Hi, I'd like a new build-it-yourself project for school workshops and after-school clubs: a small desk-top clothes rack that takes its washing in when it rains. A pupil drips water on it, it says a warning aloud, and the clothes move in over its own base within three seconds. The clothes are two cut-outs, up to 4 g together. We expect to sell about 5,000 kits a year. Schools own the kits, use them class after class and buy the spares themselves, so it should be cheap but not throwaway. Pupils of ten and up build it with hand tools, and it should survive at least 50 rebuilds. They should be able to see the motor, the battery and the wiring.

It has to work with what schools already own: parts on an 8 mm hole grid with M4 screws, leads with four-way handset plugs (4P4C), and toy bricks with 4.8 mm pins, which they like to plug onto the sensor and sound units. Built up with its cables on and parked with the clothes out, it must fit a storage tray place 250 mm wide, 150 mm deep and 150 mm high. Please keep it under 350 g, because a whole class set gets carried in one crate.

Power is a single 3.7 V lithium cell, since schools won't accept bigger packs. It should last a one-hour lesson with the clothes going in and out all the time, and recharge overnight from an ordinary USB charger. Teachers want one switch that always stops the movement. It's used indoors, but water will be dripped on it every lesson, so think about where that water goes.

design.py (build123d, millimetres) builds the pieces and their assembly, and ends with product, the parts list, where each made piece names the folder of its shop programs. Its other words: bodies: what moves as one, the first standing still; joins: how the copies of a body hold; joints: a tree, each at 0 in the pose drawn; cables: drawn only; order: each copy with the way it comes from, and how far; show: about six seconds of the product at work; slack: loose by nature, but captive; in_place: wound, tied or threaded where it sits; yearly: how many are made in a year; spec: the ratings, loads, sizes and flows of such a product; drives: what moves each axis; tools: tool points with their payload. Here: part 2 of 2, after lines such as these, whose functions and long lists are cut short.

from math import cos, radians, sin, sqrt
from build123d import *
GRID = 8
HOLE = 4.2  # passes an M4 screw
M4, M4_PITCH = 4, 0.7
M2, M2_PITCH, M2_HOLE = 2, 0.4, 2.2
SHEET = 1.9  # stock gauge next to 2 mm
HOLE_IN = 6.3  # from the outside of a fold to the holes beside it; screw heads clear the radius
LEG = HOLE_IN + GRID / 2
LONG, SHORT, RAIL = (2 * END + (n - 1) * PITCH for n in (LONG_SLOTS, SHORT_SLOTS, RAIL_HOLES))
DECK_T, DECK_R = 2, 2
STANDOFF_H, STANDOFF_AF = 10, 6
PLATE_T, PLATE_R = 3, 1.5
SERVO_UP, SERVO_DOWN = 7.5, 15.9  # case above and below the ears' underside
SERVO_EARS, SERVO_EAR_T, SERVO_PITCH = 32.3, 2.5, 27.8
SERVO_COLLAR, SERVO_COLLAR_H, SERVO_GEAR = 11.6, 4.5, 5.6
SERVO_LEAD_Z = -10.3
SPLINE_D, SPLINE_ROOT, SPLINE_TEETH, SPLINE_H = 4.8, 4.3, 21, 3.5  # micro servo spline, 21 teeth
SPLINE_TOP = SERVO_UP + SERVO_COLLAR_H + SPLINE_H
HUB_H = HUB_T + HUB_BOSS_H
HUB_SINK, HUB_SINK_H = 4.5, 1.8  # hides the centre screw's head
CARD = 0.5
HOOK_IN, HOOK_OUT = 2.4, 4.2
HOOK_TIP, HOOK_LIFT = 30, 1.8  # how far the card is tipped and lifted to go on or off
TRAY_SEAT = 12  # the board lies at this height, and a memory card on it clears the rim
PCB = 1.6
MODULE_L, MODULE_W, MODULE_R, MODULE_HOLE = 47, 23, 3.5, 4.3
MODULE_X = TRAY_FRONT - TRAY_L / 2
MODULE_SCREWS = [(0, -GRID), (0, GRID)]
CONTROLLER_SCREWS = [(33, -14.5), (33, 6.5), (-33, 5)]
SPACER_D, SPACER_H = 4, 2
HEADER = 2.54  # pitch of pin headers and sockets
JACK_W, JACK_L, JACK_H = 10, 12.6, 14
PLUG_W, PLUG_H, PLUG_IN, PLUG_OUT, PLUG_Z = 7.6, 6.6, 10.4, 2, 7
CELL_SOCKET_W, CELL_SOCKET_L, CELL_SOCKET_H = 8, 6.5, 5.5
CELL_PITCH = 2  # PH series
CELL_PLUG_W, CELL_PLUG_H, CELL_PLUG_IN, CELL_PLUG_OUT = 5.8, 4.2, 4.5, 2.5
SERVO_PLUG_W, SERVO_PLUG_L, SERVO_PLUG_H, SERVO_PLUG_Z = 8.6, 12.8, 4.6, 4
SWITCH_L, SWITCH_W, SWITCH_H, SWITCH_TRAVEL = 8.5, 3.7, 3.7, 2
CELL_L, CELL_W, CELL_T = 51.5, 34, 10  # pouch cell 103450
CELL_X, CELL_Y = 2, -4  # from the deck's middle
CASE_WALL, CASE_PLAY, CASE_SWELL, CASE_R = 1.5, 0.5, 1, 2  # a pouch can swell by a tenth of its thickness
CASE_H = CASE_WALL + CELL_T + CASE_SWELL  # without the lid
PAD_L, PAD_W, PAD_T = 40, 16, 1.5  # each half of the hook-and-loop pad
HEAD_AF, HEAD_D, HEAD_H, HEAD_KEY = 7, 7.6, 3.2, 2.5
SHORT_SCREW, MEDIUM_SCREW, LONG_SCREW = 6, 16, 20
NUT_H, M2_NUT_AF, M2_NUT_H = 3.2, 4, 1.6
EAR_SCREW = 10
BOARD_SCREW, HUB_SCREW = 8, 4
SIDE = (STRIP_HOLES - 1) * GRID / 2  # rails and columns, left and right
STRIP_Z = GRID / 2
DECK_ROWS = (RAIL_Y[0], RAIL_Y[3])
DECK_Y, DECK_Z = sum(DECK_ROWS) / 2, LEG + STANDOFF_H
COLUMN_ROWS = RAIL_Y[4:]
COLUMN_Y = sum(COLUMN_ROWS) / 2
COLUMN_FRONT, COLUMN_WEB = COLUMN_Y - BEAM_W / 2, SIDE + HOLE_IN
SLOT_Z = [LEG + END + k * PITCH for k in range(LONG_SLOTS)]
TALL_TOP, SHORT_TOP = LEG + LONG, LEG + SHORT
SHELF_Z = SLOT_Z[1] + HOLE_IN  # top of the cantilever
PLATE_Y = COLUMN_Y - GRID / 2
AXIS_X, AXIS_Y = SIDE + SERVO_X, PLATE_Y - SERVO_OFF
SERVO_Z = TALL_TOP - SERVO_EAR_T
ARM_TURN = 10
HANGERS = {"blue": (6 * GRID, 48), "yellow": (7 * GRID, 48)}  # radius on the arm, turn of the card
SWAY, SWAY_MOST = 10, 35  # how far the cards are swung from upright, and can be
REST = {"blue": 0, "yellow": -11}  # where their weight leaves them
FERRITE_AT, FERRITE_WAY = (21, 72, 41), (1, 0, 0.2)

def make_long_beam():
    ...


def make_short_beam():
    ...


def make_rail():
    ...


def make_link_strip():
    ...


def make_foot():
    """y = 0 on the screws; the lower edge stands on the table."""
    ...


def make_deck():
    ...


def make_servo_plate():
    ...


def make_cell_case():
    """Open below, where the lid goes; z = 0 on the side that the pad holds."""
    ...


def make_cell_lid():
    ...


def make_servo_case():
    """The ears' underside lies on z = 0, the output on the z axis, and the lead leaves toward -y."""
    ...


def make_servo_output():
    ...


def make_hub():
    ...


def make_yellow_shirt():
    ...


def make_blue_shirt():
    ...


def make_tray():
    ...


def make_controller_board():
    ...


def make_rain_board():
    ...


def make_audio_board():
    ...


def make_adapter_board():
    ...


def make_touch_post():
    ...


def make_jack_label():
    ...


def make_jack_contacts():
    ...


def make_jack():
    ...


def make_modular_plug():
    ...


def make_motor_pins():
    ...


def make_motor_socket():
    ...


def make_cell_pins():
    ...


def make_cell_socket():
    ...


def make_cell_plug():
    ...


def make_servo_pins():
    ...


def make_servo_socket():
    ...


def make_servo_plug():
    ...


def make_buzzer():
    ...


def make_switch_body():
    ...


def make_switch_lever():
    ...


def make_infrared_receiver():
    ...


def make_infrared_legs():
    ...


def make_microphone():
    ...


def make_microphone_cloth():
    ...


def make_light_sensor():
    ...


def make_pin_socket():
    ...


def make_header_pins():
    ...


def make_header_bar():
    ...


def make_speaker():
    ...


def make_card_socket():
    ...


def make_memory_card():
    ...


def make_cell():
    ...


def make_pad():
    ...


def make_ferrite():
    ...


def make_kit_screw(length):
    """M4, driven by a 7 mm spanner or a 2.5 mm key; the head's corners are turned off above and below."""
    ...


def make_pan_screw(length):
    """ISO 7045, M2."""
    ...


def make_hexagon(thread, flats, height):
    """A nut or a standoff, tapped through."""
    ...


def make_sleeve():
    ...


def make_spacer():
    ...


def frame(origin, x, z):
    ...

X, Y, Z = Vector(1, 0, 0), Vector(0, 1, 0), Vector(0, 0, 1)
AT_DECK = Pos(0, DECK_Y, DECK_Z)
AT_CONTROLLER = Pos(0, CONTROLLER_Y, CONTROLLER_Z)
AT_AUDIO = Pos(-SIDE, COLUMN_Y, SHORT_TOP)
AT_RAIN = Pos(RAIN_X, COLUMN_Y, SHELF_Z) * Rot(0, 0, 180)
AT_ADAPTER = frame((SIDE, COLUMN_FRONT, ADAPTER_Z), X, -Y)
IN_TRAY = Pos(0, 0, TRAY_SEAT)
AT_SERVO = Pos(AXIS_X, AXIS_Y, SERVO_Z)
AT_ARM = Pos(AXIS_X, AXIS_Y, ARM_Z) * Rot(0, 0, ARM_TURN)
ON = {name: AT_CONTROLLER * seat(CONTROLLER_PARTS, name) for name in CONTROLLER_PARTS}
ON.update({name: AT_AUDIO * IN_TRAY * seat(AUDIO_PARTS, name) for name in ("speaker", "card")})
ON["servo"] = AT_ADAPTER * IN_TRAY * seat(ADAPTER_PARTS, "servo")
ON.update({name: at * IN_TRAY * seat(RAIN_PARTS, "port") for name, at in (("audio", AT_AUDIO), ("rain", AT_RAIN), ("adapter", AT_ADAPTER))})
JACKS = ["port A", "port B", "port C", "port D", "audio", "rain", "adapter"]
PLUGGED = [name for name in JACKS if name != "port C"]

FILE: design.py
CORNERS = [(x, y) for x in (-SIDE, SIDE) for y in DECK_ROWS]
EARS = [(AXIS_X, PLATE_Y + way * SERVO_PITCH / 2) for way in (-1, 1)]


def hanger(colour):
    """The hook lies over the rim of one of the arm's eyes, on both its edges; z is square to the card."""
    radius, turn = HANGERS[colour]
    rim = (GRID - HOLE) / 2
    drop = sqrt(HOOK_IN**2 - (rim / 2) ** 2)
    return AT_ARM * Pos(radius, 0, SHEET - drop) * Rot(0, 0, turn - ARM_TURN) * Pos((HOLE + rim) / 2, 0, 0) * Rot(90, 0, 0) * Rot(0, 0, SWAY)


if __name__ == "__main__":
    rail, long_beam, strip, tray = make_rail(), make_long_beam(), make_link_strip(), make_tray()
    short_screw, medium_screw, long_screw = (make_kit_screw(length) for length in (SHORT_SCREW, MEDIUM_SCREW, LONG_SCREW))
    standoff, nut, small_nut = make_hexagon(M4, STANDOFF_AF, STANDOFF_H), make_hexagon(M4, HEAD_AF, NUT_H), make_hexagon(M2, M2_NUT_AF, M2_NUT_H)
    jack, contacts, label, plug = make_jack(), make_jack_contacts(), make_jack_label(), make_modular_plug()
    motor_socket, motor_pins, pin_socket = make_motor_socket(), make_motor_pins(), make_pin_socket()
    spacer, sleeve, pad, board_screw, ear_screw = make_spacer(), make_sleeve(), make_pad(), make_pan_screw(BOARD_SCREW), make_pan_screw(EAR_SCREW)
    assembly = Compound(children=[
        frame((-SIDE, RAIL / 2, LEG), -Y, -Z) * rail,  # Rail-1
        frame((COLUMN_WEB, RAIL / 2, STRIP_Z), -Y, -X) * rail,  # Rail-2
        frame((0, 0, STRIP_Z), X, -Y) * strip,  # Link strip-1
        frame((0, RAIL, STRIP_Z), X, Y) * strip,  # Link strip-2
        frame((COLUMN_WEB, COLUMN_Y, LEG + LONG / 2), Z, -X) * long_beam,  # Long beam-1
        frame((COLUMN_WEB + LONG / 2, COLUMN_Y, SHELF_Z), X, -Z) * long_beam,  # Long beam-2
        frame((HOLE_IN - SIDE, COLUMN_Y, LEG + SHORT / 2), Z, -X) * make_short_beam(),  # Short beam-1
        *[Pos(x, y, LEG) * standoff for x, y in CORNERS],  # Standoff
        AT_DECK * make_deck(),  # Deck-1
        Pos(SIDE, PLATE_Y, TALL_TOP) * make_servo_plate(),  # Servo plate-1
        frame((COLUMN_WEB + LONG, COLUMN_Y, SLOT_Z[1]), Y, X) * make_foot(),  # Foot-1

        *[frame((x, -SHEET, STRIP_Z), Z, -Y) * short_screw for x in (-SIDE, SIDE)],  # Short screw
        *[frame((x, RAIL + SHEET, STRIP_Z), Z, Y) * short_screw for x in (-SIDE, SIDE)],  # Short screw
        *[frame((x, y, LEG - SHEET), Y, -Z) * short_screw for x in (-SIDE, SIDE) for y in (*DECK_ROWS, *COLUMN_ROWS)],  # Short screw
        *[frame((COLUMN_WEB - SHEET, y, SLOT_Z[1]), Z, -X) * short_screw for y in COLUMN_ROWS],  # Short screw
        *[Pos(x, y, DECK_Z + DECK_T) * short_screw for x, y in CORNERS],  # Short screw
        *[Pos(SIDE, y, TALL_TOP + PLATE_T) * short_screw for y in COLUMN_ROWS],  # Short screw
        *[AT_ARM * Pos(x, 0, SHEET) * short_screw for x in (-GRID, GRID)],  # Short screw
        *[frame((COLUMN_WEB + LONG + SHEET, y, SLOT_Z[1]), Z, X) * short_screw for y in COLUMN_ROWS],  # Short screw

        AT_SERVO * make_servo_case(),  # Servo case-1
        AT_SERVO * Rot(0, 0, ARM_TURN) * make_servo_output(),  # Servo output-1
        *[Pos(x, y, TALL_TOP + PLATE_T) * ear_screw for x, y in EARS],  # Ear screw
        *[Pos(x, y, SERVO_Z - M2_NUT_H) * small_nut for x, y in EARS],  # Small nut
        AT_ARM * Pos(0, 0, -HUB_H) * make_hub(),  # Hub-1
        AT_ARM * Pos(0, 0, -HUB_SINK_H) * make_pan_screw(HUB_SCREW),  # Hub screw-1
        AT_ARM * Pos(SIDE - GRID, 0, 0) * strip,  # Link strip-3
        hanger("blue") * Pos(0, 0, -CARD / 2) * make_blue_shirt(),  # Blue shirt-1
        hanger("yellow") * Pos(0, 0, -CARD / 2) * make_yellow_shirt(),  # Yellow shirt-1

        AT_AUDIO * tray,  # Orange tray-1
        AT_RAIN * tray,  # Blue tray-1
        AT_ADAPTER * tray,  # Blue tray-2
        *[at * Pos(x, y) * sleeve for at in (AT_AUDIO, AT_RAIN, AT_ADAPTER) for x, y in MODULE_SCREWS],  # Sleeve
        AT_AUDIO * IN_TRAY * make_audio_board(),  # Audio board-1
        AT_RAIN * IN_TRAY * make_rain_board(),  # Rain board-1
        AT_ADAPTER * IN_TRAY * make_adapter_board(),  # Adapter board-1
        *[AT_AUDIO * IN_TRAY * Pos(x, y, PCB) * medium_screw for x, y in MODULE_SCREWS],  # Medium screw
        *[at * IN_TRAY * Pos(x, y, PCB) * long_screw for at in (AT_RAIN, AT_ADAPTER) for x, y in MODULE_SCREWS],  # Long screw
        *[at * Pos(x, y, -SHEET - NUT_H) * nut for at in (AT_RAIN, AT_ADAPTER) for x, y in MODULE_SCREWS],  # Nut
        ON["speaker"] * make_speaker(),  # Speaker-1
        ON["card"] * make_card_socket(),  # Card socket-1
        ON["card"] * make_memory_card(),  # Memory card-1
        ON["servo"] * make_servo_socket(),  # Servo socket-1
        ON["servo"] * make_servo_pins(),  # Servo socket pins-1
        ON["servo"] * make_servo_plug(),  # Servo plug-1
        Location(Plane(origin=FERRITE_AT, z_dir=FERRITE_WAY)) * make_ferrite(),  # Ferrite sleeve-1

        AT_CONTROLLER * make_controller_board(),  # Controller board-1
        *[AT_CONTROLLER * Pos(x, y, -SPACER_H) * spacer for x, y in CONTROLLER_SCREWS],  # Spacer
        *[AT_CONTROLLER * Pos(x, y, PCB) * board_screw for x, y in CONTROLLER_SCREWS],  # Board screw
        *[AT_CONTROLLER * Pos(x, y, -SPACER_H - DECK_T - M2_NUT_H) * small_nut for x, y in CONTROLLER_SCREWS],  # Small nut
        *[ON[name] * jack for name in JACKS],  # Jack
        *[ON[name] * contacts for name in JACKS],  # Jack contacts
        *[ON[name] * Pos(0, -JACK_L / 2, JACK_H) * label for name in JACKS],  # Jack label
        *[ON[name] * plug for name in PLUGGED],  # Modular plug
        *[ON[name] * motor_socket for name in ("motor 1", "motor 2")],  # Motor socket
        *[ON[name] * motor_pins for name in ("motor 1", "motor 2")],  # Motor socket pins
        *[ON[name] * pin_socket for name in ("radio 1", "radio 2")],  # Pin socket
        ON["header"] * make_header_bar(),  # Header bar-1
        ON["header"] * make_header_pins(),  # Header pins-1
        ON["cell"] * make_cell_socket(),  # Battery socket-1
        ON["cell"] * make_cell_pins(),  # Battery socket pins-1
        ON["cell"] * make_cell_plug(),  # Battery plug-1
        ON["switch"] * make_switch_body(),  # Switch body-1
        ON["switch"] * make_switch_lever(),  # Switch lever-1
        ON["buzzer"] * make_buzzer(),  # Buzzer-1
        ON["post"] * make_touch_post(),  # Touch post-1
        ON["infrared"] * make_infrared_receiver(),  # Infrared receiver-1
        ON["infrared"] * make_infrared_legs(),  # Infrared legs-1
        ON["microphone"] * make_microphone(),  # Microphone-1
        ON["microphone"] * make_microphone_cloth(),  # Microphone cloth-1
        ON["light"] * make_light_sensor(),  # Light sensor-1
        AT_DECK * Pos(CELL_X, 0, -PAD_T) * pad,  # Hook pad-1
        AT_DECK * Pos(CELL_X, 0, -2 * PAD_T) * pad,  # Loop pad-1
        AT_DECK * Pos(CELL_X, CELL_Y, -2 * PAD_T) * make_cell_case(),  # Cell case-1
        AT_DECK * Pos(CELL_X, CELL_Y, -2 * PAD_T - CASE_WALL - CELL_T) * make_cell(),  # Battery-1
        AT_DECK * Pos(CELL_X, CELL_Y, -2 * PAD_T - CASE_H - CASE_WALL) * make_cell_lid(),  # Cell lid-1
    ])


# ================================================================ product
def copies(name, *numbers):
    return [f"{name}-{n}" for n in numbers]


def point(place, x=0, y=0, z=0):
    return [round(v, 3) for v in (place * Pos(x, y, z)).position]


def way(place, x=0, y=0, z=0):
    return [round(v, 4) for v in (place * Pos(x, y, z)).position - place.position]


def made(folder, material, finish):
    return {"folder": folder, "material": material, "finish": finish}


def bought(name, material, finish, grams, **more):
    return {"bought": name, "material": material, "finish": finish, "grams": grams, **more}


def thread(male, d, pitch, start, end):
    return {"male": male, "d": d, "pitch": pitch, "from": list(start), "to": list(end)}


def kit_screw(length, grams):
    return bought(f"hexagon head screw with hexagon socket M4 x {length}, nickel plated", "steel", "nickel", grams, threads=[thread(True, M4, M4_PITCH, (0, 0, 0), (0, 0, -length))])


def put(names, source=None, travel=30):
    names = [names] if isinstance(names, str) else names
    return {"put": names, "from": list(source), "travel": travel} if source else {"put": names}


def hanging(angle):
    """Both shirts at this angle from rest."""
    return {f"{colour} sway": REST[colour] + angle - SWAY for colour in HANGERS}


def jack_steps(*numbers, up=Z):
    return [*[put([f"Jack-{n}", f"Jack contacts-{n}"], up) for n in numbers], put(copies("Jack label", *numbers), up)]


def module_steps(name, at, tray, sleeves, jack, *more):
    """The board goes in tilted, its jack end under the tray's lips, and its far end is pressed past the catch."""
    board, up = f"{name} board", way(at, z=1)
    tilt = {"at": point(at, MODULE_X + MODULE_L / 2, 0, TRAY_SEAT), "axis": way(at, y=1), "angle": 6}
    return [{"group": board.lower(), "steps": [put(f"{board}-1"), *jack_steps(jack, up=up), *more]},
            {"group": f"{name.lower()} module", "steps": [
                put(tray), put(copies("Sleeve", *sleeves), up), {"put": [f"@{board.lower()}"], "turn": tilt, "path": [way(at, x=-0.8), way(at, z=30)]}]}]


def hook_on(colour):
    """The card goes on tipped back, so that the rim passes the hook's throat squarely."""
    upright = hanger(colour) * Rot(0, 0, -SWAY)
    return {"put": [f"{colour.title()} shirt-1"], "turn": {"at": point(upright), "axis": way(upright, z=1), "angle": -SWAY - HOOK_TIP},
            "path": [way(upright, y=HOOK_LIFT), way(upright, x=30)]}


ORANGE = "#d4560f anodised aluminium"
ALLOY = "aluminium 5052-H32"
SERVO = "hobby servo micro 9 g class, metal gears, 4.8 V 0.8 A, 0.18 N m, 180 deg"
JACK = "modular jack 4P4C (RJ11 port), side entry, for boards"
MOTOR_SOCKET = "pluggable terminal socket 3.96 mm, 2-way, right angle"
CELL_SOCKET = "HPI socket 2 mm (PH size), 2-way, 3 A, side entry"
SERVO_SOCKET = "2510 pin header 2.54 mm, 3-way, right angle"
PIN_HEADER = "pin header, male 1x3, 2.54 mm pitch"
SWITCH = "board slide switch SS12D00, 0.5 A, square lever"
INFRARED = "infrared receiver 38 kHz, 5 V"
MICROPHONE = "electret microphone capsule 6 x 3, pins, -42 dB"
PAD = "self-adhesive hook-and-loop pad 40 x 16"


def ribbon(route, d, finishes, pitch, plug_pitch=None):
    """Cores side by side, spread to the plug's pitch at the end. route: each point of the middle line with the way that the flat side spans there."""
    points = [Vector(*at) for at, _ in route]
    steps = [(b - a).normalized() for a, b in zip(points, points[1:])]
    ways = [steps[0], steps[0], *[(a + b).normalized() for a, b in zip(steps[1:], steps[2:-1])], steps[-1], steps[-1]]
    pitches = (len(route) - 2) * [pitch] + 2 * [plug_pitch or pitch]
    spans = [(span - w * span.dot(w)).normalized() * apart for (_, span), w, apart in zip(route, ways, pitches)]
    return [{"d": d, "finish": finish, "through": [
        ["frame", [round(v, 2) for v in p + span * (k - (len(finishes) - 1) / 2)], [round(v, 3) for v in w]] for p, span, w in zip(points, spans, ways)]}
        for k, finish in enumerate(finishes)]


def out_of_plug(name):
    """The flat side spans from the jack's first contact to its fourth."""
    return [(point(ON[name], y=y, z=PLUG_Z), Vector(way(ON[name], x=1))) for y in (-3, PLUG_OUT + 1)]


def flat_cable(module, route, port):
    """Four cores, wired pin to pin, in one flat sheath of 4.4 x 2.4; drawn as two round halves"""
    return ribbon([*out_of_plug(module), *route, *out_of_plug(port)[::-1]], 2.4, 2 * ["black rubber"], 2)


def at_ferrite(along, below):
    """A point by the ferrite sleeve: along its axis, and below it."""
    axis = Vector(FERRITE_WAY).normalized()
    return tuple(Vector(FERRITE_AT) + axis * along + Y.cross(axis) * below)


# Supply: the cell gives 3.7 V, 3.6 A at most, through its red and black lead, a 3 A plug and a resettable fuse that holds 1.6 A and opens by 2.8,
#   to a step-up converter for 5.2 V, 1.4 A. The ports and motor sockets share a 5 V rail behind a transistor and a 1.1 A resettable fuse;
#   the controller has a 5 V rail of its own, behind a diode and a reservoir capacitor.
# The slide switch alone turns on the ports' rail, through that transistor, so OFF cuts the servo unless the transistor has failed shorted. The touch switch works only at OFF, and wakes only the
#   controller, for 15 minutes. USB feeds the controller too, and at OFF charges the cell at 0.2 A, between 0 and 45 deg C by a thermistor on the board.
# Servo (0.83 A stalled; driver and potentiometer inside, no brake): 5 V, ground and data from port A by a flat cable to the adapter,
#   which makes the pulse, and from there by its own three-core lead.
# Rain plate (7 mA): port B, by a flat cable. Audio module and speaker (0.2 A): port D, by a flat cable. Controller, lamps and buzzer take 0.17 A.
# With all of them on, the servo's start takes 1.04 A on the ports' rail, 1.2 A in all and 2.2 A from a cell at 3.3 V; its swing takes half that.
# The motor sockets and port C are empty; there is no stop button and no fan.
# Each core ends inside its plug; the crimped terminals and blades between core and pin aren't drawn
cables = [
    *flat_cable("adapter", [
        ((62, 46.3, 76.3), -Z), ((67.5, 39.3, 76.8), -Z), ((60, 32, 78.2), -Z), ((46, 34, 79.2), -Z), ((24, 38, 81.3), -Z), ((4, 43, 82.8), -Z),
        ((-7, 48, 79.5), X - Z), ((-14, 55, 70), X), ((-18, 63, 54), X), ((-18.9, 66, 42), X), ((-18.9, 63, 35), X)], "port A"),
    *flat_cable("rain", [
        ((77, 85, 60.5), Y), ((63, 94, 51.5), Y), ((50, 101.5, 41.5), Y), ((38, 103, 33.5), Y + Z * 0.4), ((27, 100, 29.8), Y + Z), ((10, 93, 29), Y * 0.3 + Z),
        ((-3, 84, 30.5), Z + X * 0.4), ((-7.5, 73, 32), Z * 0.6 + X), ((-6.5, 62, 32.9), X)], "port B"),
    *flat_cable("audio", [
        ((-11, 85, 97.5), -Y), ((9, 96, 93.5), -Y), ((24, 101.5, 88), -Y), ((36.5, 105, 80), -Y), ((43, 108, 62), X * 0.4 - Y), ((38, 108, 45), X - Y * 0.6), ((31, 99, 37), X),
        ((28, 86, 30.5), X), ((22, 70, 30), X), ((19.3, 61, 32.4), X)], "port D"),
    *ribbon([
        (point(AT_SERVO, 0, -4, SERVO_LEAD_Z), X), (point(AT_SERVO, 0, -8, SERVO_LEAD_Z), X), ((14.8, 60.5, 93.8), X), ((16, 64.5, 90.2), X), ((20, 69.5, 89), X),
        ((27, 73, 81), X), ((32.5, 74, 66), X + Y), ((32.5, 73, 53), Y), (at_ferrite(9, -2), Y), (at_ferrite(4, -0.7), Y), (at_ferrite(-4.5, -0.7), Y),
        (at_ferrite(-8.6, 3), Y), (at_ferrite(-4.5, 6.8), Y), (at_ferrite(4.5, 7.6), Y), (at_ferrite(8.4, 4.2), Y), (at_ferrite(4.5, 0.7), Y), (at_ferrite(-4, 0.7), Y),
        ((8, 69, 39.8), Y + Z * 0.5), ((-4, 66, 39.8), Y + Z * 0.5), ((-12.5, 62, 45), Y + X * 0.5), ((-14, 56, 56), Y), ((-11, 51, 68), Y - X), ((-4, 49.6, 75), Z),
        (point(ON["servo"], y=-SERVO_PLUG_L - 1.5, z=SERVO_PLUG_Z), Z), (point(ON["servo"], y=3 - SERVO_PLUG_L, z=SERVO_PLUG_Z), Z)],
        1.2, ["black plastic", "red plastic", "white plastic"], 1.2, HEADER),
    *ribbon([
        (point(AT_DECK, CELL_X - CELL_L / 2 + 0.5, -18, -9.5), Z), (point(AT_DECK, CELL_X - CELL_L / 2 - 3, -17.6, -9.2), Z), ((-36, 17.8, 14), Z), ((-47.5, 18.5, 14), Z), ((-59, 16, 13), Z),
        ((-68, 10, 12), Z), ((-70, 0.5, 12), Z), ((-61, -10, 13), Z), ((-47, -18, 15), Z), ((-35.5, -17, 17), Z), ((-27, -12, 20), Z), ((-20.5, -4, 24), Z + X), ((-16, 5, 27.5), X),
        (point(ON["cell"], y=-CELL_PLUG_OUT - 2, z=CELL_SOCKET_H / 2), X), (point(ON["cell"], y=-0.5, z=CELL_SOCKET_H / 2), X)],
        1.5, ["red plastic", "black plastic"], 1.5, CELL_PITCH),
]

product = {
    "name": "Rain-sensing clothes rack model",
    "yearly": 5000,
    "pieces": {
        "Rail": made("rail", ALLOY, ORANGE),
        "Long beam": made("long_beam", ALLOY, ORANGE),
        "Short beam": made("short_beam", ALLOY, ORANGE),
        "Link strip": made("link_strip", ALLOY, ORANGE),
        "Foot": made("foot", ALLOY, ORANGE),
        "Deck": made("deck", "PC", "clear"),
        "Servo plate": made("servo_plate", "PC", "clear"),
        "Cell case": made("cell_case", "PC", "clear"),
        "Cell lid": made("cell_lid", "PC", "clear"),
        "Hub": made("hub", "aluminium 6061-T6", "aluminium"),
        "Blue shirt": made("blue_shirt", "card", "#bcd5da card"),
        "Yellow shirt": made("yellow_shirt", "card", "#e6c52e card"),
        "Orange tray": made("tray", "ABS", "#f2562b plastic"),
        "Blue tray": made("tray", "ABS", "#35a3e6 plastic"),
        "Controller board": made("controller_board", "FR4", "black plastic"),
        "Audio board": made("audio_board", "FR4", "black plastic"),
        "Rain board": made("rain_board", "FR4", "black plastic"),
        "Adapter board": made("adapter_board", "FR4", "black plastic"),
        "Touch post": made("touch_post", "brass C360", "nickel"),
        "Jack label": made("jack_label", "PET", "#e3742a plastic"),
        "Servo case": bought(SERVO, "pa6, glass-filled", "black plastic", 11.3),
        "Servo output": bought(SERVO, "brass", "brass", 0.7, threads=[thread(False, M2, M2_PITCH, (0, 0, SPLINE_TOP), (0, 0, SPLINE_TOP - SPLINE_H - 1))]),
        "Battery": bought("lithium polymer pouch cell 103450, 3.7 V, 1800 mAh, 2C (3.6 A), with protection board, sleeved", "foil pouch, lithium polymer", "#1c50b8 plastic", 36),
        "Hook pad": bought(PAD, "nylon", "black fabric", 0.5),  # the two halves peel apart to change the cell; they stand as one unit
        "Loop pad": bought(PAD, "nylon", "black fabric", 0.5),
        "Jack": bought(JACK, "pbt", "black plastic", 1.5),
        "Jack contacts": bought(JACK, "phosphor bronze", "gold", 0.1),
        "Modular plug": bought("modular plug 4P4C, crimped on its flat cable", "PC", "clear", 0.7),
        "Motor socket": bought(MOTOR_SOCKET, "pa66", "#f58a45 plastic", 0.5),
        "Motor socket pins": bought(MOTOR_SOCKET, "brass", "tin", 0.2),
        "Battery socket": bought(CELL_SOCKET, "pa66", "#ddd0bf plastic", 0.2),
        "Battery socket pins": bought(CELL_SOCKET, "brass", "tin", 0.05),
        "Battery plug": bought("HPI plug 2 mm (PH size), 2-way, 3 A, crimped on the cell's lead", "pa66", "white plastic", 0.2),
        "Servo socket": bought(SERVO_SOCKET, "pa66", "#ddd0bf plastic", 0.25),
        "Servo socket pins": bought(SERVO_SOCKET, "brass", "tin", 0.19),
        "Servo plug": bought("2510 plug 2.54 mm, 3-way, crimped on the servo's lead", "pa66", "white plastic", 0.5),
        "Pin socket": bought("socket strip for the radio module, 3-way, 2.54 mm", "pbt", "black plastic", 0.2),
        "Header bar": bought(PIN_HEADER, "pbt", "black plastic", 0.06),
        "Header pins": bought(PIN_HEADER, "brass", "gold", 0.12),
        "Switch body": bought(SWITCH, "steel", "zinc steel", 0.24),
        "Switch lever": bought(SWITCH, "pom", "black plastic", 0.04),
        "Buzzer": bought("magnetic buzzer 9 x 5.5, 5 V", "pbt", "black plastic", 0.8),
        "Infrared receiver": bought(INFRARED, "epoxy", "black plastic", 0.25),
        "Infrared legs": bought(INFRARED, "tinned copper", "tin", 0.06),
        "Microphone": bought(MICROPHONE, "aluminium", "aluminium", 0.26),
        "Microphone cloth": bought(MICROPHONE, "polyester cloth", "black", 0.01),
        "Light sensor": bought("phototransistor 5 mm, flat top", "epoxy", "clear", 0.25),
        "Speaker": bought("cased loudspeaker 23 x 7 with pins, 32 ohm, 0.5 W", "ABS", "black plastic", 4.5),
        "Card socket": bought("microSD socket, push-push, surface mount", "stainless steel", "nickel", 0.6),
        "Memory card": bought("microSD card", "epoxy", "black plastic", 0.25),
        "Ferrite sleeve": bought("ferrite bead 8 x 5 x 10.5, for a cable", "ferrite", "#333338 plastic", 1.6),
        "Standoff": bought("hexagon standoff M4 x 10, female-female, 6 across flats, brass", "brass", "brass", 1.8, threads=[thread(False, M4, M4_PITCH, (0, 0, 0), (0, 0, STANDOFF_H))]),
        "Spacer": bought("round spacer M2 x 2, bore 2.2, outside 4, nylon", "nylon", "white plastic", 0.02),
        "Sleeve": bought("compression limiter M4 x 12, knurled, bore 4.3, outside 7, aluminium", "aluminium", "aluminium", 0.8),
        "Short screw": kit_screw(SHORT_SCREW, 1.4),
        "Medium screw": kit_screw(MEDIUM_SCREW, 2.2),
        "Long screw": kit_screw(LONG_SCREW, 2.6),
        "Nut": {"bought": "ISO4032 M4"},
        "Small nut": {"bought": "ISO4032 M2"},
        "Ear screw": {"bought": f"ISO7045 M2x{EAR_SCREW}"},
        "Board screw": {"bought": f"ISO7045 M2x{BOARD_SCREW}", "finish": "blackened steel"},
        "Hub screw": {"bought": f"ISO7045 M2x{HUB_SCREW}"},
    },
    "bodies": {
        "frame": ["Rail-1"],
        "arm": ["Servo output-1", "Hub-1", "Hub screw-1", "Link strip-3", *copies("Short screw", 21, 22)],
        "blue shirt": ["Blue shirt-1"],
        "yellow shirt": ["Yellow shirt-1"],
        "switch lever": ["Switch lever-1"],
    },
    "joins": [
        *[[f"Jack contacts-{k + 1}", board, "solder"] for k, board in enumerate(4 * ["Controller board-1"] + ["Audio board-1", "Rain board-1", "Adapter board-1"])],
        *[[f"Jack label-{k + 1}", f"Jack-{k + 1}", "glue"] for k in range(len(JACKS))],
        *[[f"Modular plug-{k + 1}", f"Jack-{JACKS.index(name) + 1}", "snap"] for k, name in enumerate(PLUGGED)],
        *[[name, "Controller board-1", "solder"] for name in (
            *copies("Motor socket pins", 1, 2), *copies("Pin socket", 1, 2), "Header pins-1", "Battery socket pins-1", "Switch body-1",
            "Buzzer-1", "Touch post-1", "Infrared legs-1", "Microphone-1", "Light sensor-1")],
        ["Speaker-1", "Audio board-1", "solder"],
        ["Card socket-1", "Audio board-1", "solder"],
        ["Memory card-1", "Card socket-1", "snap"],
        ["Servo socket pins-1", "Adapter board-1", "solder"],
        ["Servo plug-1", "Servo socket pins-1", "press"],  # sprung terminals grip the pins and pull off by hand
        ["Battery plug-1", "Battery socket pins-1", "press"],  # likewise
        ["Header bar-1", "Header pins-1", "press"],
        ["Microphone cloth-1", "Microphone-1", "glue"],
        *[[f"Sleeve-{2 * k + n}", tray, "press"] for k, tray in enumerate(("Orange tray-1", "Blue tray-1", "Blue tray-2")) for n in (1, 2)],
        ["Audio board-1", "Orange tray-1", "snap"],
        ["Rain board-1", "Blue tray-1", "snap"],
        ["Adapter board-1", "Blue tray-2", "snap"],
        ["Hook pad-1", "Deck-1", "glue"],
        ["Loop pad-1", "Cell case-1", "glue"],
        ["Battery-1", "Cell case-1", "glue"],
        ["Cell lid-1", "Cell case-1", "glue"],
    ],
    "joints": [
        {"name": "swing", "type": "hinge", "on": "frame", "moves": "arm", "at": point(AT_SERVO, z=SERVO_UP + SERVO_COLLAR_H), "axis": [0, 0, 1], "range": [-90, 90]},
        # each card hangs loose in its eye and can also twist and lift out
        *[{"name": f"{colour} sway", "type": "hinge", "on": "arm", "moves": f"{colour} shirt", "at": point(hanger(colour)), "axis": way(hanger(colour), z=1),
           "range": [-SWAY_MOST - SWAY, SWAY_MOST - SWAY], "slack": True} for colour in HANGERS],
        {"name": "power", "type": "slide", "on": "frame", "moves": "switch lever", "at": point(ON["switch"], z=SWITCH_H), "axis": way(ON["switch"], x=1), "range": [-SWITCH_TRAVEL, 0]},
    ],
    "drives": [{"joint": "swing", "by": ["Servo case-1", "Servo output-1"], "rated": 0.06, "peak": 0.18, "speed": 500, "brake": False}],
    "tools": [{"on": "Link strip-3", "at": point(AT_ARM, HANGERS["yellow"][0], 0, SHEET), "payload_kg": 0.004}],
    "cables": cables,
    "order": [
        {"group": "controller", "steps": [
            put("Controller board-1"),
            *jack_steps(1, 2, 3, 4),
            *[put([f"Motor socket-{n}", f"Motor socket pins-{n}"], Z) for n in (1, 2)],
            put(["Battery socket-1", "Battery socket pins-1"], Z),
            put(["Switch body-1", "Switch lever-1"], Z),
            put(["Header bar-1", "Header pins-1"], Z),
            put(["Microphone-1", "Microphone cloth-1"], Z),
            put(["Infrared receiver-1", "Infrared legs-1"], Z),
            put([*copies("Pin socket", 1, 2), "Buzzer-1", "Light sensor-1", "Touch post-1"], Z)]},
        *module_steps("Audio", AT_AUDIO, "Orange tray-1", (1, 2), 5, put("Card socket-1", Z), put("Speaker-1", Z)),
        *module_steps("Rain", AT_RAIN, "Blue tray-1", (3, 4), 6),
        *module_steps("Adapter", AT_ADAPTER, "Blue tray-2", (5, 6), 7, put(["Servo socket-1", "Servo socket pins-1"], -Y)),
        {"group": "cell", "steps": [put("Cell case-1"), put("Battery-1", -Z), put("Cell lid-1", -Z)]},
        {"group": "deck", "steps": [
            put("Deck-1"), put(copies("Spacer", 1, 2, 3), Z), put("@controller", Z), put(copies("Board screw", 1, 2, 3), Z), put(copies("Small nut", 3, 4, 5), -Z),
            put(["Hook pad-1", "Loop pad-1"], -Z), put("@cell", -Z)]},
        {"group": "servo mount", "steps": [
            put("Servo plate-1"), put(["Servo case-1", "Servo output-1"], -Z), put(copies("Ear screw", 1, 2), Z), put(copies("Small nut", 1, 2), -Z)]},  # nuts held with pliers
        {"group": "right side", "steps": [
            put("Rail-2"), put("Long beam-1", Z), put(copies("Short screw", 11, 12), -Z), put(copies("Standoff", 3, 4), Z), put(copies("Short screw", 9, 10), -Z),
            put("Long beam-2", X), put(copies("Short screw", 13, 14), -X),
            put("@rain module", Z), put(copies("Long screw", 1, 2), Z), put(copies("Nut", 1, 2), -Z)]},  # these nuts are held with pliers
        {"group": "left side", "steps": [
            put("Rail-1"), put("Short beam-1", Z), put(copies("Short screw", 7, 8), -Z), put(copies("Standoff", 1, 2), Z), put(copies("Short screw", 5, 6), -Z),
            put("@audio module", Z), put(copies("Medium screw", 1, 2), Z)]},
        put("@right side"),
        put("Link strip-1", -Y), put("Short screw-2", -Y),
        put("@left side", -X), put("Short screw-1", -Y),
        put("Link strip-2", Y), put(copies("Short screw", 3, 4), Y),
        put("Foot-1", X), put(copies("Short screw", 23, 24), X),  # tightened once the foot is down on the table
        {"put": ["@deck"], "path": [[0, 0, 16], [0, -80, 0]]}, put(copies("Short screw", 15, 16, 17, 18), Z, 60),  # on polycarbonate by the fingers only, 0.1 N m
        put("@adapter module", -Y), put(copies("Long screw", 3, 4), -Y), {"put": copies("Nut", 3, 4), "path": [[0, 8, 0], [-30, 0, 0]]},
        put("@servo mount", Z), put(copies("Short screw", 19, 20), Z),  # on polycarbonate too
        *[put(f"Modular plug-{k + 1}", way(ON[name], y=1), 20) for k, name in enumerate(PLUGGED)],
        {"put": ["Ferrite sleeve-1"], "in_place": "threaded"},  # it comes on the servo's lead, threaded before the plug is crimped
        put("Servo plug-1", -X), put("Memory card-1", -Y), put("Battery plug-1", -Y),
        put("Hub-1", Z), put("Hub screw-1", Z), put("Link strip-3", Z), put(copies("Short screw", 21, 22), Z),
        *[hook_on(colour) for colour in HANGERS],
    ],
    "show": [
        {"move": {"swing": -90, **hanging(12)}, "seconds": 1.4},
        {"move": hanging(-6), "seconds": 0.4},
        {"move": hanging(0), "seconds": 0.6},
        {"move": {"swing": 90, **hanging(12)}, "seconds": 2.2},
        {"move": hanging(0), "seconds": 0.4},
        {"move": {"swing": 0, "blue sway": 0, "yellow sway": 0}, "seconds": 1.2},
    ],
    "spec": {"grams": 320, "volts": 3.7},
}
